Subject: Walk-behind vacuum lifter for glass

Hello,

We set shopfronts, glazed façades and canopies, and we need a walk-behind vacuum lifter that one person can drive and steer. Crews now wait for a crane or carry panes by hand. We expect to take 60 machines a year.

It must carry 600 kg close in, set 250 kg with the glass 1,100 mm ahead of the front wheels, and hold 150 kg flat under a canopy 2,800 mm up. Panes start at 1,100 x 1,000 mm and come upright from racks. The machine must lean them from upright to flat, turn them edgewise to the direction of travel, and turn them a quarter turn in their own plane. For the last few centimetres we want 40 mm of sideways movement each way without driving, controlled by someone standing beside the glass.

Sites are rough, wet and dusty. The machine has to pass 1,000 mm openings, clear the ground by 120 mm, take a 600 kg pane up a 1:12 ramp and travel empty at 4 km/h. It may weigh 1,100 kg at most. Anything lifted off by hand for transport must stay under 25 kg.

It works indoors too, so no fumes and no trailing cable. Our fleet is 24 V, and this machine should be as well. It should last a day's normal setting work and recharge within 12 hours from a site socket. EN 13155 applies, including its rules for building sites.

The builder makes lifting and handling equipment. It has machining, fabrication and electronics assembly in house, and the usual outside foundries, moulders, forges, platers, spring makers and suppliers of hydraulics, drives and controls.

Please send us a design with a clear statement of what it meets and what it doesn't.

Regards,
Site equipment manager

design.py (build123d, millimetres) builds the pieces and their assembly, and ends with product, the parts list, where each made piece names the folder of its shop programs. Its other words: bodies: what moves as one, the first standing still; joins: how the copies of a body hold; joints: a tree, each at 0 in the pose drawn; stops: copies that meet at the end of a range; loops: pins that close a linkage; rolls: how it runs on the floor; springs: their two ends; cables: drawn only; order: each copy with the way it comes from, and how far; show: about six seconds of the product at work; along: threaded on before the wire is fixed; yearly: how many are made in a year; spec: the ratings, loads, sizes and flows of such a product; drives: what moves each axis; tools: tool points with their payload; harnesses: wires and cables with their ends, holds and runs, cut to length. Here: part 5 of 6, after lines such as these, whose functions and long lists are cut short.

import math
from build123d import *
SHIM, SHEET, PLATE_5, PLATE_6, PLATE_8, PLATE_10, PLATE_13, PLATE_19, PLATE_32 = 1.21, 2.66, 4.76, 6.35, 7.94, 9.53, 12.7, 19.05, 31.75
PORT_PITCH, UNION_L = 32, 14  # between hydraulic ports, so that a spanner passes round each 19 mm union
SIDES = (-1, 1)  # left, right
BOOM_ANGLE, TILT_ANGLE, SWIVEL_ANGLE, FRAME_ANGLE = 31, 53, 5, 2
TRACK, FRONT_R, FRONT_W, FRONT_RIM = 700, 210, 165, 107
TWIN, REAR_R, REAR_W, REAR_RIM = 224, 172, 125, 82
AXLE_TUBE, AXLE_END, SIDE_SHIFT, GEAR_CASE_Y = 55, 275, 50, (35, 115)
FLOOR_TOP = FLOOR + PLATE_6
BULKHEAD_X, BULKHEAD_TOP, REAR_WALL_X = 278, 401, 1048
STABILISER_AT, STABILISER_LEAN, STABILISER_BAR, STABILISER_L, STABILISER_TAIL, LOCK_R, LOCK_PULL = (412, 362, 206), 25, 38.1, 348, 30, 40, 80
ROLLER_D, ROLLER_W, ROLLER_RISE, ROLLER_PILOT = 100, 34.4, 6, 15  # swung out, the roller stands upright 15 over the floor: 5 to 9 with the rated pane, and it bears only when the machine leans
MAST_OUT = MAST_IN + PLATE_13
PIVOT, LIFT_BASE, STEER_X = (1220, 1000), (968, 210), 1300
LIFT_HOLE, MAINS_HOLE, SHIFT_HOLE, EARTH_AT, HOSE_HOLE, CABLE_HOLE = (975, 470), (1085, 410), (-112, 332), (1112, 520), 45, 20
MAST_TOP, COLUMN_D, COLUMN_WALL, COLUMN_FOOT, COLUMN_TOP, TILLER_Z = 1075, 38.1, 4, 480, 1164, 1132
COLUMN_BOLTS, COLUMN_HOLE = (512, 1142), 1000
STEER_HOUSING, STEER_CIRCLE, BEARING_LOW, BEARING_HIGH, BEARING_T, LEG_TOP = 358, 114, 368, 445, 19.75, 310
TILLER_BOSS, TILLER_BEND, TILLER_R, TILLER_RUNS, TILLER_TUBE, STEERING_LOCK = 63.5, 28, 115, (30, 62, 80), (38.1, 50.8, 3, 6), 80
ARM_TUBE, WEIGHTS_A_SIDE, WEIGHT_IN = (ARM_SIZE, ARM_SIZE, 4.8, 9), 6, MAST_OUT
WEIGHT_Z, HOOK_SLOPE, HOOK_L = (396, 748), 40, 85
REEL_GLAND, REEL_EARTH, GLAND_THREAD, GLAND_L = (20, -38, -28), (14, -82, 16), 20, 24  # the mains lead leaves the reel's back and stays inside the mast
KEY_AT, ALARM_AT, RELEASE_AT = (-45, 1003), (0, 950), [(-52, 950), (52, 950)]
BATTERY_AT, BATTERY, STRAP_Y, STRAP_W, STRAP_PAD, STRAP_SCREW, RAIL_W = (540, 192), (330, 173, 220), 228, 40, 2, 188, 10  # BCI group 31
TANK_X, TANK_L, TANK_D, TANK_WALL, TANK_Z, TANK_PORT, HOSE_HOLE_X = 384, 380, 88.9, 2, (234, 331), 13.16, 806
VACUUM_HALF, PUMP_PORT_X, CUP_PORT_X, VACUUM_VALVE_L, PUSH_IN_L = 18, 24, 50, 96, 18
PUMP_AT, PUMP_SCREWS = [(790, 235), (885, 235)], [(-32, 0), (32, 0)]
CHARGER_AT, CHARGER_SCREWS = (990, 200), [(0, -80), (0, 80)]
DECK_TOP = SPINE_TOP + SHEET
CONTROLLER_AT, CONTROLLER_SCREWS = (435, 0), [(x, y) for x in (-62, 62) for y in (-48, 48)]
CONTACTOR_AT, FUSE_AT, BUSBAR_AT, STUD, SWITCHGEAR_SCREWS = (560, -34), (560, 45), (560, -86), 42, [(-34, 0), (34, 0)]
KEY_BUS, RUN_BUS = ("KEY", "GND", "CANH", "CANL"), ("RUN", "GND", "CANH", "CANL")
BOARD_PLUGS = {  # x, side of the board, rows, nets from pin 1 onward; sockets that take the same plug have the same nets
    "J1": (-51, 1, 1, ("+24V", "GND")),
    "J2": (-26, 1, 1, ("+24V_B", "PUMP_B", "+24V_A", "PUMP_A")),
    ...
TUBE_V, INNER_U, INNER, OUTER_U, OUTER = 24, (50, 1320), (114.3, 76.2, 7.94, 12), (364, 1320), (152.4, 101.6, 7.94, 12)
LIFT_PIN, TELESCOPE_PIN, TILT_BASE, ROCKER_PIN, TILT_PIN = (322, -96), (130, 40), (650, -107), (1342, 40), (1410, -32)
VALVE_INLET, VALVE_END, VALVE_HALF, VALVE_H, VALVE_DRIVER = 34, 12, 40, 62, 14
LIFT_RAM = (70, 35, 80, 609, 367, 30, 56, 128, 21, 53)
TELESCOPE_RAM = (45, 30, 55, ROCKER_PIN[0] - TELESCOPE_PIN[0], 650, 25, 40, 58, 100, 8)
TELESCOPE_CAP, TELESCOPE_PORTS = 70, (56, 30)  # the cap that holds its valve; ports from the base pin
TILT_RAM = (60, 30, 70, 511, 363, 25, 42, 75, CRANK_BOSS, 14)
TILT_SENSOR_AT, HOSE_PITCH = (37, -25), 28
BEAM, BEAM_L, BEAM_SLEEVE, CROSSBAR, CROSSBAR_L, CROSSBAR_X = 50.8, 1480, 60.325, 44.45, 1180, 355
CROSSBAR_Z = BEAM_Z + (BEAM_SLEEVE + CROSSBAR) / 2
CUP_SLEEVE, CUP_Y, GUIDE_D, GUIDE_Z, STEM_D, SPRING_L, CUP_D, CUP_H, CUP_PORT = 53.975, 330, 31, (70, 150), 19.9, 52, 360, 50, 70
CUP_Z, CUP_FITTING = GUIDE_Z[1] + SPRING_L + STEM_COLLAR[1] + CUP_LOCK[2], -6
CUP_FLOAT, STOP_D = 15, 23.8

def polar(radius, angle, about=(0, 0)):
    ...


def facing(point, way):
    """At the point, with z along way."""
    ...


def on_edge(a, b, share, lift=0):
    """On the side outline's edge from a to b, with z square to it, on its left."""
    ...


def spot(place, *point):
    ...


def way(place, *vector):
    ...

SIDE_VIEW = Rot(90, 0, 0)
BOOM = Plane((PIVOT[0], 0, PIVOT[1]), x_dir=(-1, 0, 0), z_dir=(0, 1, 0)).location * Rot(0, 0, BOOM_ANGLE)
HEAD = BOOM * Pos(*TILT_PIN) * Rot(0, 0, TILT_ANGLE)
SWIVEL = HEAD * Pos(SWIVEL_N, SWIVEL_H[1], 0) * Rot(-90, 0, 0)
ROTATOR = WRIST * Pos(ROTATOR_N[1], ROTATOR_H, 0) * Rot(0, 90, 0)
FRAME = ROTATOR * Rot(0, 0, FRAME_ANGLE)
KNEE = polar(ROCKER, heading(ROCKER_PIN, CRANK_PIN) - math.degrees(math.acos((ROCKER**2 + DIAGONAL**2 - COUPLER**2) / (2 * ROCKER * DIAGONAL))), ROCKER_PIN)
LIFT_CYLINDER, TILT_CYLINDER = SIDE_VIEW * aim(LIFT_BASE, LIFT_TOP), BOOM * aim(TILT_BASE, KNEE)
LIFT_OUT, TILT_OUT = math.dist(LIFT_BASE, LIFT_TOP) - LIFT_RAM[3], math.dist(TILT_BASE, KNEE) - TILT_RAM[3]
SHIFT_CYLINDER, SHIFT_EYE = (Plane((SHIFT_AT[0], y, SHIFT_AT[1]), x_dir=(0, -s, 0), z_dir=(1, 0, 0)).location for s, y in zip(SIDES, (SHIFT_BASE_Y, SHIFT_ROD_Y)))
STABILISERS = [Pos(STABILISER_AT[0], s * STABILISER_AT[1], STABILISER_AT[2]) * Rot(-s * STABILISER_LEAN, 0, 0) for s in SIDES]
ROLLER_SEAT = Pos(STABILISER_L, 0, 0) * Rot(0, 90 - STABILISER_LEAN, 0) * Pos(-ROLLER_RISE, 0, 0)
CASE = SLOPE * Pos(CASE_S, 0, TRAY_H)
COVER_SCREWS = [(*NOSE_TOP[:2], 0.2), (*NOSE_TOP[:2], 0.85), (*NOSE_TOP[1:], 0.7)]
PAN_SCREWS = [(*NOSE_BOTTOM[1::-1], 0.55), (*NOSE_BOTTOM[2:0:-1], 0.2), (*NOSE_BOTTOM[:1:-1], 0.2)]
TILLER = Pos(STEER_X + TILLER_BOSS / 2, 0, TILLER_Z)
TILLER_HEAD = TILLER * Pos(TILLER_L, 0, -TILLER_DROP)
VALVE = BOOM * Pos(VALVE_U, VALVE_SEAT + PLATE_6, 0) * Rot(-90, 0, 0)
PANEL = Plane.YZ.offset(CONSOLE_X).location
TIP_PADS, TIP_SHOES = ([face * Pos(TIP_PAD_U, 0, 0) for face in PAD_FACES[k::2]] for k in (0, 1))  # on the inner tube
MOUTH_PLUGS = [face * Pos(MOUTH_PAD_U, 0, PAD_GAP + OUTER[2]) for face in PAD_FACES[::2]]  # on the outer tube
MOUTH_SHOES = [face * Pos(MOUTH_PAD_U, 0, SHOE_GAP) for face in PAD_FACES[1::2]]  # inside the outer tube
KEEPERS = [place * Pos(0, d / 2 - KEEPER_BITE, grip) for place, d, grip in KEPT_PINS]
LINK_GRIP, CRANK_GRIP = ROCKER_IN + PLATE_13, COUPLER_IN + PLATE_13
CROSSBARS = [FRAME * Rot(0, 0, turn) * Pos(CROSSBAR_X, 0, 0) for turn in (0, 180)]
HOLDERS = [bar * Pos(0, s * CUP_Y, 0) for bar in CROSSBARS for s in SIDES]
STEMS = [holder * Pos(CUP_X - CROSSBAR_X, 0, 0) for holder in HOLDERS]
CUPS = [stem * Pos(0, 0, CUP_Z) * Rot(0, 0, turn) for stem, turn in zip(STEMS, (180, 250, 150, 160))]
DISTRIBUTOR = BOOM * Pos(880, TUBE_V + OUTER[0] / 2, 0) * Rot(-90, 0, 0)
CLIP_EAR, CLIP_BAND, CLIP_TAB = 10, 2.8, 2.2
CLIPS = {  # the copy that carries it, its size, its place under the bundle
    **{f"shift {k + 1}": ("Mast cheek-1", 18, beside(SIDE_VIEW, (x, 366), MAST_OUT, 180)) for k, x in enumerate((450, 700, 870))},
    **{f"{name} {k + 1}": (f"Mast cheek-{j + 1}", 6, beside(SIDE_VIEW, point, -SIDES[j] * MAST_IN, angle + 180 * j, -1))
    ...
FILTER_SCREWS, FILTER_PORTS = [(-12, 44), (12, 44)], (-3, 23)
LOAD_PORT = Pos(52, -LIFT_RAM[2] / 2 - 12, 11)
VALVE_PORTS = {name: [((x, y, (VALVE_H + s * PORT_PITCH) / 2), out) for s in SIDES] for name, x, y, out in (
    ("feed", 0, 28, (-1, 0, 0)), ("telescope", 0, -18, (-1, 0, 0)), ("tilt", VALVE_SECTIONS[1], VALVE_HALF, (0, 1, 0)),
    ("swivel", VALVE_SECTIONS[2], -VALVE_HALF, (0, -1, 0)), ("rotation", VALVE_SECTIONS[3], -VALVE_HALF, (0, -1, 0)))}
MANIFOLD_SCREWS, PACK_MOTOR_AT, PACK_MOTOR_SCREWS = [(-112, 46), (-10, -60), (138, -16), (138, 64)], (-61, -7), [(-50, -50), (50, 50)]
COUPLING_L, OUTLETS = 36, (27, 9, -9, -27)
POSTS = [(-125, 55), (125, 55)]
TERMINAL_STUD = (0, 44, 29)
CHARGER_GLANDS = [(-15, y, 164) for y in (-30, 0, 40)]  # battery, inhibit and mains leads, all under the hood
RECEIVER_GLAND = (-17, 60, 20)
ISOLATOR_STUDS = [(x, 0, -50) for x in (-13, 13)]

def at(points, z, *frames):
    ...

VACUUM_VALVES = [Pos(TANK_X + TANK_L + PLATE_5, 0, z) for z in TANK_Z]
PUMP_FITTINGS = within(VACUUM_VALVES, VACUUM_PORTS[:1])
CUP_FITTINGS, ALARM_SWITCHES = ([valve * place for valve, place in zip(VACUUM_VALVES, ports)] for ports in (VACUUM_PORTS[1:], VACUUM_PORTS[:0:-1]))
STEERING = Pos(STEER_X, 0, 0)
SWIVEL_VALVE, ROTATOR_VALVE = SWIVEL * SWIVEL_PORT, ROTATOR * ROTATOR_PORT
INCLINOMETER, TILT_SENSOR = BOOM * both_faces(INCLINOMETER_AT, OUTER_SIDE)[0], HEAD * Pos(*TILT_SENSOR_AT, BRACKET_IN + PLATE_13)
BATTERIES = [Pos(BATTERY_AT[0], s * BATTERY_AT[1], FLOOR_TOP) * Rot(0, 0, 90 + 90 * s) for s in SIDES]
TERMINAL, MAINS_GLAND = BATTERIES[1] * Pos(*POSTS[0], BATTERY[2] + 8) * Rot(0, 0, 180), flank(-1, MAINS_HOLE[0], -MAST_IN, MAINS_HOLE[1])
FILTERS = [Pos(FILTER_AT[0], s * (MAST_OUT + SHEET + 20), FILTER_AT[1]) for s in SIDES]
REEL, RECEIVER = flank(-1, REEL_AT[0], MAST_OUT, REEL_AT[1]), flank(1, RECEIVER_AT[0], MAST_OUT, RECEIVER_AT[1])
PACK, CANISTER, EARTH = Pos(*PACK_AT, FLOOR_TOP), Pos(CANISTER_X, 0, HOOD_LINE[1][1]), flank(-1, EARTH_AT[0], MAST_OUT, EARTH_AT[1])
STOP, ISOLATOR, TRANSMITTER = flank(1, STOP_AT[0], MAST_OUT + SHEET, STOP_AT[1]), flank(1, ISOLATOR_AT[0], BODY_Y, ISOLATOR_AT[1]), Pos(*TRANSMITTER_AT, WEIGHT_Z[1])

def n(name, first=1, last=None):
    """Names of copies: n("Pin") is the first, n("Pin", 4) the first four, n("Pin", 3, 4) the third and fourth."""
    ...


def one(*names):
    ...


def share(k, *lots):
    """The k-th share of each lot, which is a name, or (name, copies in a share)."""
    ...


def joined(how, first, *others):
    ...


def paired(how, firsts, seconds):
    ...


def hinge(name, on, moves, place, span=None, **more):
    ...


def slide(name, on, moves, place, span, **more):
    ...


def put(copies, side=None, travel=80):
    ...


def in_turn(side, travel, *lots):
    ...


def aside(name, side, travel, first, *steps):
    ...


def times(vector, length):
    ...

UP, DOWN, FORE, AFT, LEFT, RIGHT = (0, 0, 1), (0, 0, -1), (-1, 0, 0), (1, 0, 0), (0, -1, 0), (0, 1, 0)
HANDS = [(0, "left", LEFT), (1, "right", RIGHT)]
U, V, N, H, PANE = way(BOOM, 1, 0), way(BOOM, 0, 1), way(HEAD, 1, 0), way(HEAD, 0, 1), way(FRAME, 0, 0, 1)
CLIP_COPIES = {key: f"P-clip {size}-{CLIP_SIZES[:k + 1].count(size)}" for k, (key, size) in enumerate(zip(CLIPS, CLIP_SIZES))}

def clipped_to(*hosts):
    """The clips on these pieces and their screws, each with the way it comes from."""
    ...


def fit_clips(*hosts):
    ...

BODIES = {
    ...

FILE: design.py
    "outer boom": [*one("Outer boom", "Tip web", "Telescope cylinder rod", "Tilt base pin", "Link pin", "Link pin screw", "Tilt pin", "Tilt keeper"), *n("Sleeve cheek", 2), *n("Base pin boss", 2), *n("Tip cheek", 2), *n("Wear plug", 2), *n("Wear shoe", 3, 4), *n("Pad lock washer", 18), *n("Pad screw", 18), *n("Run-out stop", 2),
                   *n("Grease port washer", 2), *n("Grease port screw", 2), *n("Pad shim", 3, 4), *n("Plug cover", 2), *n("Cover screw", 6), *n("Mouth shim", 2), *n("Mouth bar", 4), *n("Grease nipple", 3, 4), *n("Pin plate", 2),
                   *n("Circlip", 3, 4), *n("Pin shim", 3, 4), *n("Tilt keeper screw", 2), *n("Rocker washer", 4), "Vacuum distributor-1", *n("Hose coupling", 4), *n("Distributor screw", 2), *clipped_to("Sleeve cheek", "Outer boom")],
    "tilt barrel": one("Tilt cylinder barrel", "Tilt holding valve"),
    "tilt rod": n("Tilt cylinder rod"),
    "left rocker": [*share(0, "Rocker", ("Link bush", 2)), "Rocker washer-5"],
    "right rocker": [*share(1, "Rocker", ("Link bush", 2)), "Rocker washer-6", "Knee pin-1", *n("Circlip", 5, 6)],
    **{f"{hand} coupler": share(k, "Coupler") + share(k + 2, ("Link bush", 2)) for k, hand, _ in HANDS},
    "head": [*n("Circlip", 7, 8), *n("Swivel dowel", 2), *one("Head base", "Tilt boss", "Crank boss", "Crank pin", "Swivel actuator case", "Swivel holding valve"), *n("Head cheek", 2), *n("Tilt bush", 2), *n("Swivel screw", 6), *n("Holding valve screw", 2),
             "Tilt angle sensor-1", *n("Sensor screw", 5, 6), *clipped_to("Swivel")],
    "wrist": [*one("Swivel actuator shaft", "Wrist adapter", "Rotation actuator case", "Rotation holding valve"), *n("Adapter screw", 8), *n("Rotator screw", 4), *n("Holding valve screw", 3, 4)],
    # crossbars and cup holders are set along their tubes in steps of 100 by the star knobs; here they are one body with the beam
    "cup frame": [*one("Rotation actuator shaft", "Frame flange", "Main beam"), *share(0, ("Flange screw", 8), ("Hub collar", 2), ("Crossbar", 2), ("Beam sleeve", 2), ("Knob nut", 6), ("Star knob", 6), ("Beam spacer", 2), ("Crossbar spacer", 4), ("End bolt", 6), ("End nut", 6), ("Cup spring", 8)),
                  *[copy for k in range(4) for copy in share(k, "Gusset", "Cup sleeve", "Stem guide")]],
    **{f"cup {k + 1}": share(k, "Cup stem", "Stop sleeve", "Stem washer", "Stem nut", "Cup lock washer", "Cup plate", "Suction cup") for k in range(4)},
}

JOINS = [  # welds are MAG; wrapped bushes, shaft seals and spring pins come oversize, and are drawn at the size of their holes
    *joined("weld", "Tub-1", "Bulkhead-1", "Rear wall-1", *n("Upper ear", 2), *n("Lower ear", 2)),
    *[join for k in (1, 2) for join in (
        *joined("weld", f"Mast cheek-{k}", *one("Tub", "Bulkhead", "Rear wall", "Mast web", "Mast top", "Shelf", "Ballast peg"), f"Ballast arm-{k}"),
        *joined("weld", f"Ballast apron-{k}", "Shelf-1", f"Ballast arm-{k}"),
        *joined("weld", f"Nose side-{k}", "Bulkhead-1", "Nose tie-1"),
        *joined("weld", f"Tub doubler-{k}", "Bulkhead-1", "Tub-1"),
        *joined("weld", f"Tank end-{k}", *n("Tank tube", 2), *share(k - 1, ("Tank socket", 2))),
        *joined("weld", f"Root cheek-{k}", *one("Inner boom", "Pivot boss", "Valve plate"), f"Lift pin boss-{k}"),
        [f"Sleeve cheek-{k}", f"Base pin boss-{k}", "weld"], [f"Swivel dowel-{k}", "Head base-1", "press"],
        *joined("weld", "Outer boom-1", f"Sleeve cheek-{k}", f"Tip cheek-{k}"),
        *joined("weld", "Tip web-1", f"Tip cheek-{k}"),
        *joined("weld", f"Head cheek-{k}", *one("Head base", "Tilt boss", "Crank boss")),
        *joined("weld", f"Hub collar-{k}", "Frame flange-1", "Main beam-1"),
        *joined("weld", f"Crossbar-{k}", *share(k - 1, ("Gusset", 2))),
        *joined("weld", f"Beam sleeve-{k}", *share(k - 1, ("Gusset", 2))),
        ["Hood top-1", f"Hood side-{k}", "weld"],
        *joined("press", f"Stabiliser stop-{k}", f"Upper ear-{k}", f"Lower ear-{k}"),
        *paired("press", share(k - 1, "Slide bush", "Pivot bush", "Tilt bush", "Taper bearing outer ring"), [f"Slide housing-{k}", *one("Pivot boss", "Tilt boss", "Steering housing")]),
        *joined("press", f"Slide housing-{k}", *share(k - 1, ("Slide wiper", 2))), [f"Axle sleeve-{k}", "Transaxle case-1", "glue"],
        *joined("press", f"Rear rim-{k}", *share(k - 1, "Dust cap", ("Wheel bearing outer ring", 2))),
        *joined("press", f"Rocker-{k}", *share(k - 1, ("Link bush", 2))),
        *joined("press", f"Coupler-{k}", *share(k + 1, ("Link bush", 2))))],
    *paired("weld", n("Stem guide", 4), n("Cup sleeve", 4)), *paired("glue", n("Strap pad", 2), n("Battery strap", 2)), *paired("glue", n("Rail pad", 4), n("Battery rail", 4)),
    *paired("glue", n("Suction cup", 4), n("Cup plate", 4)),  # vulcanised on by the cup's maker
    *paired("weld", one("Lift holding valve", "Tilt holding valve", "Case tray"), one("Lift cylinder barrel", "Tilt cylinder barrel", "Hood top")),
    *joined("weld", "Tub-1", *n("Battery rail", 4)),  # at their ends only
    *joined("weld", "Inner boom-1", *n("Shoe stop", 4)), *joined("weld", "Mast top-1", *n("Steering stop", 2)),
    *paired("weld", n("Knob nut", 6), n("Beam sleeve", 2) + n("Cup sleeve", 4)),
    *paired("press", n("Clinch nut", 32), [sheet for sheet in (*n("Hood side", 2), *one("Case tray", "Hood top", "Console"), *3 * n("Deck")) for _ in range(4)]),
    ["Document case lid-1", "Document case-1", "snap"],  # it opens on two hinges and shuts with two catches
    *joined("weld", "Nose side-1", *n("Shift lug", 2)), *joined("weld", "Torque plate-1", *n("Shift lug", 3, 4)), ["Torque bush-1", "Torque plate-1", "press"],
    *joined("glue", "Radio transmitter-1", *n("Transmitter magnet", 2)), *joined("magnet", "Ballast plate-10", *n("Transmitter magnet", 2)),
    ["Tiller boss-1", "Tiller arm-1", "weld"], ["Frame flange-1", "Main beam-1", "weld"],
    *joined("weld", "Steering post-1", "Kingpin-1", "Rear axle-1"),
    *joined("press", "Steering housing-1", "Lower seal-1", "Upper seal-1"),
    ["Column bush-1", "Mast top-1", "press"], ["Column plug-1", "Steering column-1", "press"],
]

JOINTS = [
    slide("side shift", "chassis", "axle", Pos(0, 0, FRONT_R) * Rot(0, 0, 90), [-SIDE_SHIFT, SIDE_SHIFT]),
    hinge("steering", "chassis", "steering", STEERING * Pos(0, 0, BEARING_HIGH), [-STEERING_LOCK, STEERING_LOCK], holds_by="hand"),
    *[joint for (k, hand, _), s in zip(HANDS, SIDES) for joint in (
        hinge(f"{hand} wheel", "axle", f"{hand} wheel", Pos(0, s * TRACK / 2, FRONT_R) * SIDE_VIEW),
        hinge(f"{hand} rear wheel", "steering", f"{hand} rear wheel", Pos(STEER_X, s * TWIN / 2, REAR_R) * SIDE_VIEW),
        slide(f"{hand} lock", "chassis", f"{hand} lock", STABILISERS[k] * Pos(LOCK_R, 0, 0) * Rot(0, -90, 0), [0, LOCK_PULL], loose=True),  # a sprung ball keeps it in until it is pulled with 35 N
        hinge(f"{hand} stabiliser", "chassis", f"{hand} stabiliser", STABILISERS[k] * Rot(90 - 90 * s, 0, 0), [0, 90], after={f"{hand} lock": LOCK_PULL}, holds_by=share(k, "Lock pin", "Stabiliser arm")),
        hinge(f"{hand} roller", f"{hand} stabiliser", f"{hand} roller", STABILISERS[k] * ROLLER_SEAT * Pos(0, 0, ROLLER_W / 2)))],
    hinge("lift", "chassis", "boom", BOOM, [-16 - BOOM_ANGLE, 50 - BOOM_ANGLE]),  # lowest: the cups reach the floor, and the boom lies just over the canister
    hinge("lift barrel", "chassis", "lift barrel", LIFT_CYLINDER),
    slide("lift rod", "lift barrel", "lift rod", LIFT_CYLINDER, [-LIFT_OUT, LIFT_RAM[4] - LIFT_OUT]),
    slide("telescope", "boom", "outer boom", BOOM * Pos(OUTER_U[0], TUBE_V, 0), [0, TELESCOPE_RAM[4]]),
    hinge("tilt", "outer boom", "head", HEAD, [-92 - TILT_ANGLE, 88 - TILT_ANGLE]),
    *[hinge(f"{hand} rocker", "outer boom", f"{hand} rocker", BOOM * Pos(*ROCKER_PIN, s * LINK_GRIP)) for (_, hand, _), s in zip(HANDS, SIDES)],
    *[hinge(f"{hand} coupler", "right rocker", f"{hand} coupler", BOOM * Pos(*KNEE, s * CRANK_GRIP)) for (_, hand, _), s in zip(HANDS, SIDES)],
    hinge("tilt barrel", "outer boom", "tilt barrel", TILT_CYLINDER),
    slide("tilt rod", "tilt barrel", "tilt rod", TILT_CYLINDER, [-TILT_OUT, TILT_RAM[4] - TILT_OUT]),
    hinge("swivel", "head", "wrist", SWIVEL, [-90 - SWIVEL_ANGLE, 90 - SWIVEL_ANGLE]),
    hinge("rotation", "wrist", "cup frame", ROTATOR, [-180 - FRAME_ANGLE, 180 - FRAME_ANGLE]),
    *[slide(f"cup {k + 1}", "cup frame", f"cup {k + 1}", stem * Pos(0, 0, sum(GUIDE_Z) / 2) * Rot(0, -90, 0), [-CUP_FLOAT, CUP_FLOAT]) for k, stem in enumerate(STEMS)],
]


def both_sides(travel, *lots):
    return [put(share(k, lot), side, travel) for k, _, side in HANDS for lot in lots]


def on_pin_ends(name, first):
    return [put(f"{name}-{first + k}", side, 20) for k, _, side in HANDS]


def links(name, first_bush):
    return [step for k, hand, side in HANDS for step in aside(f"{hand} {name.lower()}", side, 60, f"{name}-{k + 1}", put(n("Link bush", first_bush + 2 * k, first_bush + 2 * k + 1), side, 20))]


def bossed(cheek, boss):
    return [step for k, hand, side in HANDS for step in aside(f"{hand} {cheek.lower()}", side, 60, share(k, cheek), put(share(k, boss), times(side, -1), 30))]


def cup_holder(k):
    back = times(PANE, -1)
    return [*aside(f"holder {k + 1}", way(HOLDERS[k], 0, SIDES[k % 2]), 320, share(k, "Cup sleeve"), put(share(k, "Stem guide"), way(HOLDERS[k], 1, 0)), put(f"Knob nut-{k + 3}", back)),
            put(f"Star knob-{k + 3}", back, 30),
            *aside(f"cup {k + 1}", PANE, 260, share(k, "Cup plate", "Suction cup"), *in_turn(back, 40, share(k, "Cup lock washer"), share(k, "Cup stem")), put(f"Cup spring-{2 * k + 1}", back, 300)),
            *in_turn(back, 130, share(k, "Stop sleeve"), f"Cup spring-{2 * k + 2}", share(k, "Stem washer"), share(k, "Stem nut")),
            put(share(k, "Crossbar spacer"), way(HOLDERS[k], 0, SIDES[k % 2])), put(f"End bolt-{k + 3}", PANE), put(f"End nut-{k + 3}", back)]


def crossbar(k):
    out, side = way(CROSSBARS[k], 1, 0), way(CROSSBARS[k], 0, 1)
    return [*aside(f"crossbar {k + 1}", out, 460, share(k, "Beam sleeve"), put(f"Gusset-{2 * k + 1}", times(out, -1)), put(share(k, "Crossbar"), PANE), put(f"Gusset-{2 * k + 2}", out), put(share(k, "Knob nut"), side)),
            put(share(k, "Star knob"), side, 30), put(share(k, "Beam spacer"), out), *cup_holder(2 * k), *cup_holder(2 * k + 1)]


def tip_guides(k):
    side, face = way(BOOM * TIP_PADS[k], 0, 0, 1), way(BOOM * TIP_SHOES[k], 0, 0, 1)
    return [*in_turn(side, 30, *share(k, "Pad shim", "Wear pad")), *in_turn(face, 30, *share(k, ("Shoe stop", 2), "Tip shim", "Wear shoe"))]


def mouth_guides(k):
    """Stop, bars, shim and shoe slide in along the inner tube; the plug goes in from outside."""
    side, face = way(BOOM * MOUTH_PLUGS[k], 0, 0, 1), way(BOOM * MOUTH_SHOES[k], 0, 0, 1)
    far, shim, shoe, near = ({"put": [copy], "path": [times(U, -280), times(face, 120)]} for copy in (f"Mouth bar-{2 * k + 1}", f"Mouth shim-{k + 1}", f"Wear shoe-{k + 3}", f"Mouth bar-{2 * k + 2}"))
    stop = {"put": share(k, "Run-out stop"), "path": [times(U, -400), times(face, 120)]}
    stop_screws, far_screws, near_screws = (in_turn(face, 18, share(j, ("Pad lock washer", 3)), share(j, ("Pad screw", 3))) for j in (k + 4, 2 * k, 2 * k + 1))
    return [stop, *stop_screws, far, *far_screws, shim, shoe, near, *near_screws, put(f"Grease nipple-{k + 3}", face, 15), *in_turn(side, 30, f"Wear plug-{k + 1}", f"Pad shim-{k + 3}", f"Plug cover-{k + 1}", share(k, ("Cover screw", 2)))]


ORDER = [  # each weldment is welded, bored and coated before anything is fitted to it; here its pieces go in where it is first needed
    # chassis weldment
    put("Tub-1"), *in_turn(UP, 400, "Rear wall-1", "Mast cheek-1", "Mast cheek-2", n("Battery rail", 4), n("Tub doubler", 2)), put("Bulkhead-1", FORE, 120), put("Shelf-1", AFT, 400), put("Mast web-1", FORE, 250), put("Mast top-1", UP), put(n("Steering stop", 2), UP),
    put("Ballast peg-1", LEFT, 400), *both_sides(220, "Ballast arm", "Ballast apron"),
    *in_turn(FORE, 320, "Nose side-1", n("Shift lug", 2), "Nose side-2", "Nose tie-1"), *both_sides(80, "Lower ear", "Upper ear"),
    *[{"put": [copy], "path": [times(side, 35), times(UP, 200)]} if copy in [*n("Clip screw", 3), "Clip screw-15"] else put(copy, side, 20) for copy, side in clipped_to("Mast cheek").items()],
    *both_sides(30, ("Hose grommet", 2)), put("Mains gland-1", LEFT, 30), put(one("Bulkhead grommet", "Edge trim"), FORE, 30),
    # front axle
    *aside("drive axle", DOWN, 260, [*one("Transaxle case", "Traction motor"), *n("Half shaft", 2)], *both_sides(280, "Axle sleeve"),
           *aside("torque plate", RIGHT, 80, "Torque plate-1", put(n("Shift lug", 3, 4), LEFT), put("Torque bush-1", LEFT), put("Bush circlip-1", RIGHT, 20)), put(n("Torque plate screw", 4), RIGHT), put("Torque rod-1", RIGHT, 350)),
    *[step for k, hand, side in HANDS for step in aside(f"{hand} axle slide", side, 240, share(k, "Slide housing"), *in_turn(side, 60, share(k, "Slide bush"), f"Slide wiper-{2 * k + 2}"), put(f"Slide wiper-{2 * k + 1}", times(side, -1)))],
    put([*n("Torque rod shim", 2), *n("Grease nipple", 2)], UP),
    *both_sides(50, ("Slide screw", 4), "Torque rod screw"), put(one("Shift cylinder barrel", "Shift cylinder rod"), UP, 120), put(n("Shift screw", 2), FORE, 70), put(n("Shift nut", 2), AFT, 30),
    put(n("Hub key", 2), AFT, 30), *both_sides(120, "Wheel hub", "Hub washer", "Hub nut"),
    # steering: both outer rings are pressed into the bare housing, which stands on the press table; the lower seal then keeps the greased lower cone in, and the housing slides over the kingpin
    *aside("steering unit", DOWN, 200, "Steering post-1", put("Rear axle-1", LEFT, 200), put("Kingpin-1", UP, 220),
           *aside("steering housing", UP, 220, "Steering housing-1", put("Taper bearing outer ring-2", UP), *in_turn(DOWN, 60, "Taper bearing outer ring-1", "Taper bearing inner ring-1", "Lower seal-1")),
           *in_turn(UP, 220, "Taper bearing inner ring-2", "Tab washer-1", "Kingpin nut-1", "Upper seal-1")),
    put(n("Steering screw", 6), DOWN, 50),
    *[step for k, hand, side in HANDS for step in aside(f"{hand} rear wheel", side, 160, share(k, "Rear rim", "Rear tyre"), put(share(2 * k, "Wheel bearing inner ring", "Wheel bearing outer ring"), times(side, -1)),
                                                        *in_turn(side, 110, share(k, "Bearing spacer"), share(2 * k + 1, "Wheel bearing inner ring", "Wheel bearing outer ring")))],
    *both_sides(80, "Axle washer", "Axle bolt", "Dust cap"),
    *in_turn(UP, 660, "Column bush-1", "Steering column-1"), put("Column grommet-1", AFT), put("Column bolt-1", AFT, 160), put("Column nut-1", FORE, 40),
    # under the hood
    *aside("lift cylinder", way(LIFT_CYLINDER, 1, 0), 500, one("Lift cylinder barrel", "Lift holding valve", "Lift cylinder rod"), put("Load sensor-1", LEFT)),
    *in_turn(RIGHT, 420, "Lift base pin-1", "Access plug-1"), put("Keeper plate-2", UP, 40), put(n("Keeper screw", 3, 4), LEFT, 30),
    *aside("vacuum tanks", UP, 420, "Tank end-1", *in_turn(AFT, 80, n("Tank socket", 2), n("Tank tube", 2)),
           *aside("rear tank end", AFT, 80, "Tank end-2", put(n("Tank socket", 3, 4), FORE)), put(n("Vacuum valve", 2), AFT), put(n("Tank plug", 2), FORE),
           put([*n("Push-in fitting", 3), "Vacuum alarm switch-2"], RIGHT, 30), put(["Push-in fitting-4", "Vacuum alarm switch-1"], LEFT, 30)),
    *aside("power pack", UP, 300, one("Oil tank", "Power pack manifold", "Power pack motor"), put([*n("Manifold screw", 4), *n("Pack motor screw", 2)], UP, 230)),
    *in_turn(UP, 300, n("Tank screw", 4), n("Vacuum pump", 2), "Charger-1", n("Unit screw", 10), n("Rail pad", 4), n("Battery", 2), n("Strap pad", 2), n("Battery strap", 2), n("Strap screw", 4), "Terminal fuse-1", "Terminal screw-1"),
    *in_turn(RIGHT, 70, one("Battery isolator", "Isolator key"), n("Isolator screw", 2)),
    *aside("deck", UP, 120, "Deck-1", put(n("Clinch nut", 21, 32), DOWN)),
    *in_turn(UP, 120, n("Deck screw", 6), one("Traction controller", "Contactor", "Main fuse", "Negative busbar"), n("Switchgear screw", 10), n("Standoff", 4), "Logic board-1", n("Board screw", 4), "Board guard-1", n("Guard screw", 2)),
    # mast fittings and tiller
    *aside("console", AFT, 120, "Console-1", put(n("Clinch nut", 17, 18), RIGHT, 20), put(n("Clinch nut", 19, 20), LEFT, 20), put([*one("Key switch", "Alarm lamp"), *n("Release button", 2)], AFT), put(n("Fixing nut", 2, 5), FORE, 140),
           put("Emergency stop button-1", RIGHT), put("Fixing nut-1", LEFT, 50)),
    *both_sides(40, ("Console screw", 2)), *[put(share(k, "Filter head", "Filter bowl"), side) for k, _, side in HANDS], *both_sides(70, ("Filter screw", 2)),
    *in_turn(LEFT, 90, one("Cable reel", "Mains plug"), "Reel screw-1", "Earth washer-1", "Earth screw-1"), *in_turn(RIGHT, 60, "Radio receiver-1", n("Receiver screw", 2)),
    *aside("tiller", UP, 100, "Tiller boss-1", *in_turn(AFT, 80, "Tiller arm-1", "Tiller spacer-1")), put([*one("Tiller head", "Tiller grips"), *n("Throttle", 2)], AFT), put(n("Tiller bolt", 2), LEFT, 100), put(n("Tiller nut", 2), RIGHT, 40), put("Column plug-1", UP, 20),
    # boom
    *aside("boom", U, 500, "Inner boom-1", *bossed("Root cheek", "Lift pin boss"), put("Pivot boss-1", LEFT, 140), put("Valve plate-1", V), *both_sides(40, "Pivot bush"),
           *tip_guides(0), *tip_guides(1),
           *aside("outer boom", U, 960, "Outer boom-1", *bossed("Sleeve cheek", "Base pin boss"), put("Tip cheek-1", LEFT, 40), *in_turn(RIGHT, 40, "Tip web-1", "Tip cheek-2")),
           *mouth_guides(0), *mouth_guides(1),
           *both_sides(40, "Grease port washer", "Grease port screw"), put(one("Telescope cylinder barrel", "Telescope cylinder rod"), U, 1400), put(one("Telescope pin", "Link pin"), LEFT, 190),
           put("Link pin screw-1", U, 30), *on_pin_ends("Pin shim", 1), *on_pin_ends("Circlip", 1), *in_turn(V, 100, "Boom valve block-1", n("Valve screw", 4))),
    put("Pivot pin-1", LEFT, 200), put("Keeper plate-1", DOWN, 30), put(n("Keeper screw", 2), LEFT, 30),
    put("Lift rod pin-1", LEFT, 140), put("Keeper plate-3", way(KEEPERS[2], 0, 1), 30), put(n("Keeper screw", 5, 6), LEFT, 30),
    *in_turn(LEFT, 60, one("Boom angle sensor", "Reach encoder"), n("Sensor screw", 4)),
    # ballast
    *[{"put": lot, "path": [times(UP, 25), times(FORE, 80), times(side, 150)]} for k, _, side in HANDS for lot in (share(k + 3, "Keeper plate"), share(k + 3, ("Keeper screw", 2)))],
    *[{"put": [copy], "path": [way(SIDE_VIEW, *polar(HOOK_L + 12, HOOK_SLOPE)), times(AFT, 150)]} for copy in n("Ballast plate", 2 * WEIGHTS_A_SIDE)],
    *both_sides(230, "Ballast washer", "Ballast bolt"), *aside("transmitter", UP, 15, one("Radio transmitter", "Transmitter stop"), put(n("Transmitter magnet", 2), DOWN, 20)),
    # head
    *aside("head", U, 300, "Head base-1", *in_turn(times(N, -1), 40, "Head cheek-1", "Head cheek-2"), put(one("Tilt boss", "Crank boss"), LEFT, 130), *both_sides(40, "Tilt bush"), put(n("Swivel dowel", 2), N, 30),
           put(one("Swivel actuator case", "Swivel holding valve", "Swivel actuator shaft"), N), put(n("Swivel screw", 6), times(N, -1), 50), *in_turn(RIGHT, 40, "Tilt angle sensor-1", n("Sensor screw", 5, 6))),
    put(one("Tilt cylinder barrel", "Tilt holding valve", "Tilt cylinder rod"), times(V, -1), 150),
    put([*one("Tilt pin", "Tilt base pin", "Crank pin"), "Knee pin-1"], RIGHT, 190), put("Tilt keeper-1", times(U, -1), 15), put(n("Tilt keeper screw", 2), RIGHT, 30),
    *both_sides(30, "Pin plate"), *[put(f"Cover screw-{k + 5}", side, 30) for k, _, side in HANDS],
    *links("Coupler", 5), *on_pin_ends("Circlip", 7), *[step for first in (1, 3, 5) for step in on_pin_ends("Rocker washer", first)], *links("Rocker", 1), *on_pin_ends("Pin shim", 3), *on_pin_ends("Circlip", 3), *on_pin_ends("Circlip", 5),
    *fit_clips("Root cheek", "Valve plate", "Sleeve cheek", "Outer boom", "Swivel"), *in_turn(V, 50, ["Vacuum distributor-1", *n("Hose coupling", 4)], n("Distributor screw", 2)),
    *in_turn(H, 60, "Wrist adapter-1", n("Adapter screw", 8), one("Rotation actuator case", "Rotation holding valve", "Rotation actuator shaft"), n("Rotator screw", 4)),
    *[put(share(k, ("Holding valve screw", 2)), way(valve, 0, 0, 1), 50) for k, valve in enumerate((SWIVEL_VALVE, ROTATOR_VALVE))],
    # cup frame
    *aside("main beam", PANE, 80, "Frame flange-1", *in_turn(PANE, 80, "Main beam-1", n("Hub collar", 2))), put(n("Flange screw", 8), PANE, 100), *crossbar(0), *crossbar(1),
    put(n("End bolt", 2), way(FRAME, 0, -1)), put(n("End nut", 2), way(FRAME, 0, 1)),
    # stabilisers, covers and wheels
    *[step for k, hand, side in HANDS for axis in [way(STABILISERS[k], 0, 0, 1)] for step in (
        put(share(k, "Stabiliser stop"), axis), *aside(f"{hand} stabiliser", way(STABILISERS[k], *side), 120, share(k, "Stabiliser arm"), *in_turn(way(STABILISERS[k] * ROLLER_SEAT, 0, 0, 1), 80, share(k, "Stabiliser roller"), share(k, "Roller screw"))),
        put(share(k, "Stabiliser bolt"), axis, 100), put(share(k, "Stabiliser nut"), times(axis, -1), 30), put(share(k, "Lock pin"), axis))],
    put("Nose pan-1", (-0.6, 0, -0.8)), put("Nose cover-1", UP), *[put(share(k, ("Nose screw", 2)), way(on_edge(*screw), 0, 0, 1), 30) for k, screw in enumerate(COVER_SCREWS + PAN_SCREWS)],
    *[put(share(k, "Front rim", "Front tyre"), side, 200) for k, _, side in HANDS], *both_sides(120, ("Wheel bolt", 5)),
    {"group": "hood", "steps": [put("Hood top-1"), put(n("Clinch nut", 13, 16), DOWN, 20),
                                *[step for k, hand, side in HANDS for step in aside(f"{hand} hood side", side, 40, share(k, "Hood side"), put(share(k, ("Clinch nut", 4)), times(side, -1), 20))],
                                *aside("case tray", way(CASE, 0, 0, 1), 80, "Case tray-1", put(n("Clinch nut", 9, 12), way(CASE, 0, 0, -1), 30)), *both_sides(50, "Hood handle", ("Fitting screw", 4)),
                                *in_turn(way(CASE, 0, 0, 1), 60, "Document case-1", n("Fitting screw", 9, 12), "Document case lid-1"), *in_turn(UP, 140, "Manual canister-1", n("Fitting screw", 13, 16))]},

    {"put": ["@hood"], "path": [times(UP, 160), times(FORE, 1300)]}, *both_sides(30, ("Hood screw", 3)),
]


# Cables and hoses

def end(on, by, place, point, out, **more):
    return {"on": on, "by": by, "at": spot(place, *point), "out": way(place, *out), **more}


def port(on, place, point, out):
    return end(on, "fitting", place, point, out)


def lug(on, place, point, out, stud="M8"):
    return end(on, f"ring {stud}", place, point, out, row=way(place, *UP))


def socket(ref):
    return {"board": "Logic board-1", "ref": ref, "out": [0, BOARD_PLUGS[ref][1], 0], "keyed": "by rows and ways; like plugs have like nets"}


def hose(kind, a, b):
    return {"kind": kind[0], "d": kind[1], "from": a, "to": b}


def cable(kind, d, a, b, nets, amps, first=(1, 1)):
    """Its cores start at the pins `first` of a and of b."""
    return {"kind": kind, "d": d, "from": a, "to": b, "cores": [[net, str(first[0] + k), str(first[1] + k), colour, load] for k, (net, colour, load) in enumerate(zip(nets, CORE_COLOURS, amps))]}


def bus(a, b, nets, amps, first=(1, 1)):
    """Five-pin plugs follow CiA 303-1 and start at pin 2: plus, ground, CAN high, CAN low."""
    return cable("4x0.5 robot cable, twisted pairs", 6.5, a, b, nets, (amps, amps, 0.05, 0.05), first)


def harness(name, after, ends, runs, cables=(), wires=(), **breakouts):
    stops = {stop for run in runs for stop in (run["via"] if isinstance(run, dict) else run) if isinstance(stop, str)}
    holds = {key: {"by": CLIP_COPIES[key], "at": spot(place, 0, 0, size / 2 + CLIP_BAND), "along": way(place, 1, 0)} for key, (_, size, place) in CLIPS.items() if key in stops}
    return {"name": name, "after": after, "ends": ends, "holds": {**holds, **breakouts}, "runs": runs, "cables": list(cables), "wires": list(wires)}


def lone_hose(name, after, kind, a, b, *via):
    return harness(name, after, {"a": a, "b": b}, [["a", *via, "b"]], [hose(kind, "a", "b")])


def lone_wire(name, net, size, amps, a, b, *via, cover=None):
    return harness(name, WIRED, {"a": a, "b": b}, [covered(cover, "a", *via, "b") if cover else ["a", *via, "b"]], wires=[[net, "a.1", "b.1", size, amps]])


def covered(cover, *via):
    return {"via": list(via), "cover": cover}


def uvw(*points):
    return [spot(BOOM, *point) for point in points]


def coiled(*spine):
    """Bodies, points and headings on a helix that winds along a curve from the outer boom to the cup frame."""
    curve = Edge.make_spline([Vector(*point) for point in spine])
    count, across, stops = round(4 * curve.length / COIL_PITCH), Vector(RIGHT), []
    for k in range(count + 1):
        middle, along = curve @ (k / count), curve % (k / count)
        across = along.cross(across).cross(along)
        turn, height = Plane(middle, across, along).location * Rot(0, 0, 90 * k), spot(HEAD.inverse(), *middle)[0]
        stops.append(["outer boom" if height < 50 else "head" if height < 260 else "cup frame", spot(turn, COIL_R, 0), way(turn, 0, 1, COIL_PITCH / math.tau / COIL_R)])
    return stops


def cup_hose(k, colour, *spine):
    x, y, _ = spot(FRAME.inverse() * CUPS[k], CUP_PORT, 0)
    return {"d": 8, "finish": f"{colour} plastic", "through": [
        ["outer boom", spot(DISTRIBUTOR, 20 + COUPLING_L, OUTLETS[k], 16), U], *coiled(*uvw(*spine)),
        ["cup frame", spot(FRAME, math.copysign(CROSSBAR_X - 55, x), y, CROSSBAR_Z), PANE], ["cup frame", spot(CUPS[k], CUP_PORT, 0, CUP_FITTING), PANE]]}


def union(on, place, point, out):
    return port(on, place * facing(point, out), (0, 0, UNION_L), UP)


def valve_port(name, k):
    return union("Boom valve block-1", VALVE, *VALVE_PORTS[name][k])


def valve_socket(s, x, z, *leaves):
    """On the left or right driver of the boom valve; the angled plug's cable leaves along (u, v)."""
    return end("Boom valve block-1", "M12 5", VALVE, (x, -s * (VALVE_HALF + VALVE_DRIVER), z), (0, -s, 0), exit=way(BOOM, *leaves))


def filter_port(k, outlet):
    return port(f"Filter head-{k + 1}", FILTERS[k], (-21, 0, FILTER_PORTS[outlet]), FORE)


def contacts(copy, place):
    return end(copy, "ferrule", place, (0, 0, -44), DOWN, row=way(place, 1, 0), pitch=10)


CORE_COLOURS = ("brown", "blue", "white", "green", "yellow", "grey")
WORK_HOSE, FEED_HOSE, VACUUM_HOSE = ("black hydraulic hose DN4, 250 bar", 9), ("black hydraulic hose DN6, 225 bar", 12), ("black PU vacuum hose 10x7", 10)
PANEL_DEVICES = {"stop": contacts("Emergency stop button-1", STOP), "key": contacts("Key switch-1", PANEL * Pos(*KEY_AT)), "lamp": contacts("Alarm lamp-1", PANEL * Pos(*ALARM_AT)),
                 **{f"{hand} button": contacts(f"Release button-{k + 1}", PANEL * Pos(*RELEASE_AT[k])) for k, hand, _ in HANDS}}
COIL_R, COIL_PITCH = 26, 42
WORLD, WIRED, PIPED = Location(), "Guard screw-1", "Distributor screw-1"
CONTROLLER, CONTACTOR, FUSE, BUSBAR = at([CONTROLLER_AT, CONTACTOR_AT, FUSE_AT, BUSBAR_AT], DECK_TOP)
PUMPS, PACK_MOTOR, CHARGER = at(PUMP_AT, FLOOR_TOP), PACK * Pos(*PACK_MOTOR_AT, 172), Pos(*CHARGER_AT, FLOOR_TOP)
MINUS_POST, PLUS_POST = [(*post, BATTERY[2] + 8) for post in POSTS[::-1]]
HEAD_SLEEVE_END = {"at": spot(HEAD, 331, -160, 0), "along": way(HEAD, 0.2, 1), "body": "head"}
HEAD_PORTS = {**{f"swivel {c}": port("Swivel holding valve-1", SWIVEL_VALVE, (36, s * HOSE_PITCH / 2, 15), AFT) for c, s in zip("AB", SIDES)},
              **{f"rotation {c}": port("Rotation holding valve-1", ROTATOR_VALVE, (s * HOSE_PITCH / 2, -28, 18), (0, -0.94, 0.34)) for c, s in zip("AB", SIDES)}}

# Supply rails and what they feed
#   BAT+, 24 V from two 12 V 115 Ah batteries in series -> 200 A fuse on the plus post -> isolator -> fuse block; 138 A when it drives and works the boom together, on 50 mm2 (203 A)
#   Fuse block -> slow strip fuse 150 A -> main contactor -> DRIVE+, on 35 mm2 (163 A)
#   DRIVE+: traction controller (motor 60 A, 200 A for a minute on a ramp; it also works the brake and reads the encoder) and the power pack's start relay (70 A)
#   CHARGE+: the charger feeds 12 A through its own 15 A fuse on the plus post, so it charges with the isolator off
#   +24V, blade fuse 15 A ahead of the strip fuse -> logic board J1: vacuum and alarm outlive a blown drive fuse
#   +24V_A and +24V_B, 5 A each, one for each vacuum circuit: pump (J2, 2.1 A), the valve's hold coil, its tank switch (VAC) and vent contact (OPEN), and the alarm switch on the cups' side (CUP), all on J3
#     The tank switch runs its pump without stop button or processor; the pump rests only if the key is off and the cups are vented
#   +24V_ALARM, 2 A: alarm lamp (J9), on unless each circuit is either vented or past -0.6 bar at its cups; if this rail fails, a buzzer on the board sounds from a capacitor
#   +24V_CTL, 5 A -> key switch -> KEY: logic, radio receiver (J4), tiller head (J6)
#   KEY -> emergency stop -> ARMED -> the receiver's stop relay (J4) -> RUN: traction controller (J7), power pack valves and load sensor (J8), boom valves and the sensors of boom angle, reach, tilt and swivel (J5)
#   RUN -> the charger's contact, open on mains (J10) -> READY: contactor coil (J7). Either stop drops contactor, brake and valves without the processor
#   ARMED -> right button -> RELEASE -> both valves' release coils -> VENT -> left button -> PERMIT, which the processor grounds; without power the valves stay as they are
#   Mains, 230 V: reel -> conduit inside the mast, behind the lift cylinder's bay -> charger, which has its own fuse; the reel's earth also goes to a screw of its own on the mast
#   Oil, 210 bar: the power pack's sections work lift and side shift, the boom valve block telescope, tilt, swivel and rotation, each by two hoses of its own
#   Vacuum: two circuits, each pump -> valve and tank -> filter -> distributor -> two diagonal cups
HARNESSES = [
    lone_wire("Battery link", "BAT_MID", "50 mm2 silicone black", 138, lug("Battery-1", BATTERIES[0], PLUS_POST, (0.8, 0.6, 0)), lug("Battery-2", BATTERIES[1], MINUS_POST, (-0.8, 0.6, 0)), 320, [445, -60, 455], [445, 60, 455]),
    lone_wire("Battery plus", "BAT+", "50 mm2 silicone red", 138, lug("Terminal fuse-1", TERMINAL, TERMINAL_STUD, (0.6, 0.8, 0)), lug("Battery isolator-1", ISOLATOR, ISOLATOR_STUDS[0], (-0.26, -0.97, 0)), 150, cover="red sleeve"),
    lone_wire("Isolator lead", "MAIN+", "50 mm2 silicone red", 138, lug("Battery isolator-1", ISOLATOR, ISOLATOR_STUDS[1], LEFT), lug("Main fuse-1", FUSE, (-17, 0, STUD), RIGHT), 430, [740, 235, 465], [590, 160, 462], cover="red sleeve"),
    lone_wire("Battery minus", "GND", "50 mm2 silicone black", 138, lug("Battery-1", BATTERIES[0], MINUS_POST, (-0.6, 0.8, 0)), lug("Negative busbar-1", BUSBAR, (19, 0, 16), AFT), 88),
    lone_wire("Contactor feed", "FUSED+", "35 mm2 silicone red", 130, lug("Main fuse-1", FUSE, (17, 0, STUD), LEFT), lug("Contactor-1", CONTACTOR, (17, 0, STUD), RIGHT), 57),
    lone_wire("Controller plus", "DRIVE+", "35 mm2 silicone red", 60, lug("Contactor-1", CONTACTOR, (-15, 11, STUD), FORE), lug("Traction controller-1", CONTROLLER, (42, -20, STUD), AFT), 45),
    lone_wire("Controller minus", "GND", "35 mm2 silicone black", 60, lug("Negative busbar-1", BUSBAR, (-19, 0, 16), FORE), lug("Traction controller-1", CONTROLLER, (34, -44, STUD), (0.6, -0.8, 0)), 75),
    lone_wire("Fuse block minus", "GND", "4 mm2 black", 12, lug("Traction controller-1", CONTROLLER, (42, 44, STUD), AFT), end("Main fuse-1", "ferrule", FUSE, (-27, 0, 26), FORE), 47),
    lone_wire("Power pack plus", "DRIVE+", "35 mm2 silicone red", 70, lug("Contactor-1", CONTACTOR, (-15, -11, STUD), LEFT), lug("Power pack motor-1", PACK_MOTOR, (-82, -12, 125), FORE), 295),
    lone_wire("Power pack minus", "GND", "35 mm2 silicone black", 70, lug("Negative busbar-1", BUSBAR, (0, 0, 16), LEFT), lug("Power pack motor-1", PACK_MOTOR, (-82, 12, 125), FORE), 245),
    *[lone_wire(f"Motor lead {k + 1}", f"M{k + 1}", "35 mm2 silicone black", 60, lug("Traction controller-1", CONTROLLER, (-42, 14 * s, STUD), FORE), end("Traction motor-1", "lead", WORLD, (208, 14 * s, 314), AFT), 300, [348, 14 * s, 390], [330, 14 * s, 300])
      for k, s in enumerate(SIDES)],
    harness("Brake and encoder cable", WIRED, {"controller": end("Traction controller-1", "Micro-Fit 2x3", CONTROLLER, (-54, 0, 24), FORE, row=list(RIGHT)), "motor": end("Traction motor-1", "lead", WORLD, (208, 0, 314), AFT)},
            [["controller", 265, [342, 0, 380], [325, 0, 305], "motor"]], [cable("6x0.34 robot cable", 5.5, "controller", "motor", ("BRAKE+", "BRAKE-", "+5V", "GND", "ENC_A", "ENC_B"), (1, 1, 0.05, 0.05, 0.01, 0.01))]),
    harness("Board supply", WIRED, {"fuse": end("Main fuse-1", "spade 6.3", FUSE, (27, 0, 26), AFT, row=list(RIGHT), pitch=10), "board": socket("J1")}, [covered("sleeve", "fuse", 130, [632, 85, 425], [655, 95, 415], "board")],
            wires=[["+24V", "fuse.1", "board.1", "2.5 mm2 red", 8], ["GND", "fuse.2", "board.2", "2.5 mm2 black", 8]]),
    harness("Charger lead", WIRED, {"charger": end("Charger-1", "lead", CHARGER, CHARGER_GLANDS[0], UP), "plus": end("Terminal fuse-1", "spade 6.3", TERMINAL, (17, 26, 12), AFT), "minus": end("Main fuse-1", "spade 6.3", FUSE, (12, 14, 18), RIGHT)},
            [covered("sleeve", "charger", 325, [900, 165, 400], "plus"), covered("sleeve", "charger", 470, [900, 160, 385], [700, 112, 402], [620, 112, 404], "minus")],
            wires=[["CHARGE+", "charger.1", "plus.1", "2.5 mm2 red", 12], ["GND", "charger.2", "minus.1", "2.5 mm2 black", 12]]),
    harness("Drive inhibit lead", WIRED, {"charger": end("Charger-1", "lead", CHARGER, CHARGER_GLANDS[1], UP), "board": socket("J10")},
            [covered("sleeve", "charger", 400, [900, 180, 395], [720, 125, 415], "board")], wires=[["RUN", "charger.1", "board.1", "0.5 mm2 yellow", 0.5], ["READY", "charger.2", "board.2", "0.5 mm2 green", 0.5]]),
    harness("Mains lead", "Reel screw-1", {"reel": end("Cable reel-1", "lead", REEL, REEL_GLAND, DOWN), "charger": end("Charger-1", "ferrule", CHARGER, CHARGER_GLANDS[2], UP)},
            [covered("conduit 8", "reel", 290, [1112, 0, 520], "gland", 280, [1040, 195, 425], "charger")],
            [{"kind": "3x0.75 mains cable", "d": 6.5, "from": "reel", "to": "charger", "cores": [["L", "1", "1", "brown", 1.7], ["N", "2", "2", "blue", 1.7], ["PE", "3", "3", "green-yellow", 0]]}],
            gland={"by": "Mains gland-1", "at": spot(MAINS_GLAND, 0, 0, (GLAND_L - PLATE_13) / 2), "along": list(RIGHT)}),
    harness("Earth lead", "Earth screw-1", {"reel": end("Cable reel-1", "lead", REEL, REEL_EARTH, LEFT), "mast": lug("Earth screw-1", EARTH, (0, 0, 0), RIGHT, "M6")},
            [["reel", 60, "mast"]], wires=[["PE", "reel.1", "mast.1", "1.5 mm2 green-yellow"]]),
    harness("Load sensor cable", "Unit screw-1", {"pack": end("Power pack manifold-1", "M12 5", PACK, (88, 20, 215), UP, exit=list(AFT)), "cylinder": end("Load sensor-1", "lead", LIFT_CYLINDER * LOAD_PORT, (9.5, 0, 36), AFT)},
            [["pack", 450, [1045, -175, 425], [1010, -140, 478], [LIFT_HOLE[0] + 8, -72, LIFT_HOLE[1] + 8], [995, -48, 430], [1000, -50, 350], "cylinder"]], [bus("pack", "cylinder", RUN_BUS, 0.1, (2, 1))]),
    harness("Drive control loom", WIRED, {"board": socket("J7"), "controller": end("Traction controller-1", "Micro-Fit 2x2", CONTROLLER, (54, 5, 20), AFT, row=list(RIGHT)), "coil": end("Contactor-1", "spade 4.8", CONTACTOR, (26, 0, 24), AFT, row=list(RIGHT), pitch=9)},
            [["board", 300, [640, -100, 435], [622, -30, 445], [570, 5, 412], "controller"], ["board", 120, [650, -85, 412], "coil"]],
            [bus("board", "controller", RUN_BUS, 0.2)], [["READY", "board.5", "coil.1", "0.5 mm2 red", 0.5], ["COIL", "board.6", "coil.2", "0.5 mm2 violet", 0.5]]),
    harness("Power pack control cable", WIRED, {"board": socket("J8"), "pack": end("Power pack manifold-1", "M12 5", PACK, (34, 44, 215), UP, exit=[-0.8, 0.6, 0])}, [["board", 250, [770, -105, 410], "pack"]], [bus("board", "pack", RUN_BUS, 1, (2, 2))]),
    harness("Pump loom", WIRED, {"board": socket("J2"), **{f"pump {c}": end(f"Vacuum pump-{k + 1}", "lead", PUMPS[k], (0, 25, 57), UP) for k, c in enumerate("BA")}},
            [covered("sleeve", "board", length, [730, 120, 415], [x, 235, 340], f"pump {c}") for c, (x, _), length in zip("BA", PUMP_AT, (355, 420))],
            wires=[wire for k, c in enumerate("BA") for wire in ([f"+24V_{c}", f"board.{2 * k + 1}", f"pump {c}.1", "0.75 mm2 red", 2.1], [f"PUMP_{c}", f"board.{2 * k + 2}", f"pump {c}.2", "0.75 mm2 black", 2.1])]),
    harness("Vacuum valve loom", WIRED,
            {"board": socket("J3"), **{f"valve {c}": end(f"Vacuum valve-{k + 1}", "lead", VACUUM_VALVES[k], (VACUUM_VALVE_L, 0, 0), AFT) for k, c in enumerate("BA")},
             **{f"switch {c}": end(f"Vacuum alarm switch-{k + 1}", "lead", ALARM_SWITCHES[k], (10, 0, 26), AFT) for k, c in enumerate("BA")}},
            [*[["board", length, [760, 90, 412], [822, 55, 425], [890, 30, z + 50], f"valve {c}"] for c, z, length in zip("BA", TANK_Z, (390, 310))],
             *[["board", length, [760, 90, 420], [828, 45, 425], [858, y, z + 40], f"switch {c}"] for c, y, z, length in zip("BA", (-40, 44), TANK_Z, (410, 280))]],
            [lead for k, c in enumerate("AB") for nets in [BOARD_PLUGS["J3"][3][8 * k:8 * k + 8]] for lead in (
                cable("6x0.5 cable", 6.7, "board", f"valve {c}", nets[:6], (0.35, 0.35, 0.01, 0.35, 0.35, 0.01), (8 * k + 1, 1)), cable("2x0.5 cable", 4.8, "board", f"switch {c}", nets[6:], (0.01, 0.01), (8 * k + 7, 1)))]),
    harness("Receiver cable", "Receiver screw-1", {"board": socket("J4"), "receiver": end("Radio receiver-1", "lead", RECEIVER, RECEIVER_GLAND, RIGHT)}, [["board", 325, [790, 105, 405], "receiver clip", 220, "receiver"]],
            [cable("6x0.5 robot cable, twisted pairs", 7.8, "board", "receiver", BOARD_PLUGS["J4"][3], (0.1, 0.1, 0.05, 0.05, 2.7, 2.7))]),
    harness("Tiller cable", "Tiller nut-1", {"board": {**socket("J6"), "fitted_in_place": True}, "head": end("Tiller head-1", "lead", TILLER_HEAD, (0, 0, 11.5), FORE)},
            [["board", 180, [795, 85, 430], [830, 52, 435], "tiller 1", 270, "tiller 2", 340, "tiller 3", 695, [1345, 5, 960], [STEER_X + 27, 0, COLUMN_HOLE - 8], [STEER_X + 7, 0, COLUMN_HOLE + 8], [STEER_X - 6, 0, 1085], [STEER_X + 20, 0, TILLER_Z - 4], spot(TILLER, 40, 0, 0), spot(TILLER_HEAD, -80, 0, 11.5), "head"]],
            [bus("board", "head", KEY_BUS, 0.1)]),
    harness("Console loom", "Console screw-1",
            {"board": socket("J9"), **PANEL_DEVICES},
            [covered("braid", "board", 175, [790, -82, 415], [830, -52, 420], "console 1", 270, "console 2", 340, "console 3"), *[["console 3", length, [1362, -40, 880], name] for name, length in zip(PANEL_DEVICES, (275, 255, 210, 200, 250))]],
            wires=[[net, a, b, f"0.5 mm2 {colour}", amps] for net, a, b, colour, amps in (
                ("+24V_CTL", "board.1", "key.1", "red", 3), ("KEY", "key.2", "board.2", "orange", 0.3), ("KEY", "key.2", "stop.1", "orange", 2.7), ("ARMED", "stop.2", "board.3", "yellow", 2.7),
                ("ALARM", "lamp.2", "board.4", "violet", 0.05), ("+24V_ALARM", "board.5", "lamp.1", "brown", 0.05), ("ARMED", "stop.2", "right button.1", "yellow", 0.7),
                ("RELEASE", "right button.2", "board.8", "white", 0.7), ("VENT", "board.7", "left button.1", "grey", 0.7), ("PERMIT", "left button.2", "board.6", "blue", 0.7))]),
    *[lone_hose(f"Pump hose {c}", "Unit screw-1", VACUUM_HOSE, port(f"Vacuum pump-{k + 1}", PUMPS[k], (0, -62, 81), LEFT), port(f"Push-in fitting-{k + 1}", PUMP_FITTINGS[k], (0, 0, PUSH_IN_L), UP), length, [HOSE_HOLE_X - 12 + 8 * k, MAST_OUT + 6, TANK_Z[k] - 5 * k]) for k, c, length in ((0, "B", 145), (1, "A", 205))],
    *[lone_hose(f"Lift hose {c}", "Unit screw-1", WORK_HOSE, port("Power pack manifold-1", PACK, (40 + s * PORT_PITCH / 2, 13, 215), UP), port("Lift holding valve-1", LIFT_CYLINDER, (415, -69, s * PORT_PITCH / 2), FORE),
                355, [LIFT_HOLE[0] + 6 * s, -72, LIFT_HOLE[1] - 6 * s], [1000, -25, 535]) for c, s in zip("AB", SIDES)],
    harness("Side shift hoses", "Unit screw-1",
            {**{f"pack {c}": port("Power pack manifold-1", PACK, (76 + s * PORT_PITCH / 2, 56, 194), RIGHT) for c, s in zip("AB", SIDES)}, **{f"cylinder {c}": port("Shift cylinder barrel-1", SHIFT_CYLINDER, (x, 0, 20), UP) for c, x in zip("AB", (32, 153))}},
            [*[[f"pack {c}", length, "shift 3"] for c, length in zip("AB", (114, 150))], ["shift 3", 173, "shift 2", 254, "shift 1"], *[["shift 1", length, [BULKHEAD_X, SHIFT_HOLE[0] + 8 * s, 338], f"cylinder {c}"] for c, s, length in zip("AB", SIDES, (295, 325))]],
            [hose(WORK_HOSE, f"pack {c}", f"cylinder {c}") for c in "AB"]),
    *[lone_hose(f"Telescope hose {c}", PIPED, WORK_HOSE, valve_port("telescope", s > 0), port("Telescope cylinder barrel-1", BOOM * Pos(*TELESCOPE_PIN), (x, TELESCOPE_RAM[2] / 2 + 0.5, 0), RIGHT), length, *uvw((193 - 12 * s, 140 + 10 * s, 14)))
      for c, s, x, length in zip("AB", SIDES, TELESCOPE_PORTS, (155, 205))],
    harness("Reach encoder cable", PIPED, {"valve": valve_socket(-1, 46, 46, 0.5, 0.87), "encoder": end("Reach encoder-1", "lead", BOOM, (385, 82, -88), RIGHT)}, [["valve", 235, *uvw((395, 220, -75), (420, 160, -85)), "encoder"]], [bus("valve", "encoder", RUN_BUS, 0.1, (2, 1))]),
    harness("Angle sensor cable", PIPED, {"valve": valve_socket(-1, 16, 17, -0.8, -0.6), "encoder": end("Boom angle sensor-1", "lead", INCLINOMETER, (84, -12, 7), AFT)},
            [["valve", 135, "sensor", 96, "encoder"]], [bus("valve", "encoder", RUN_BUS, 0.1, (2, 1))]),
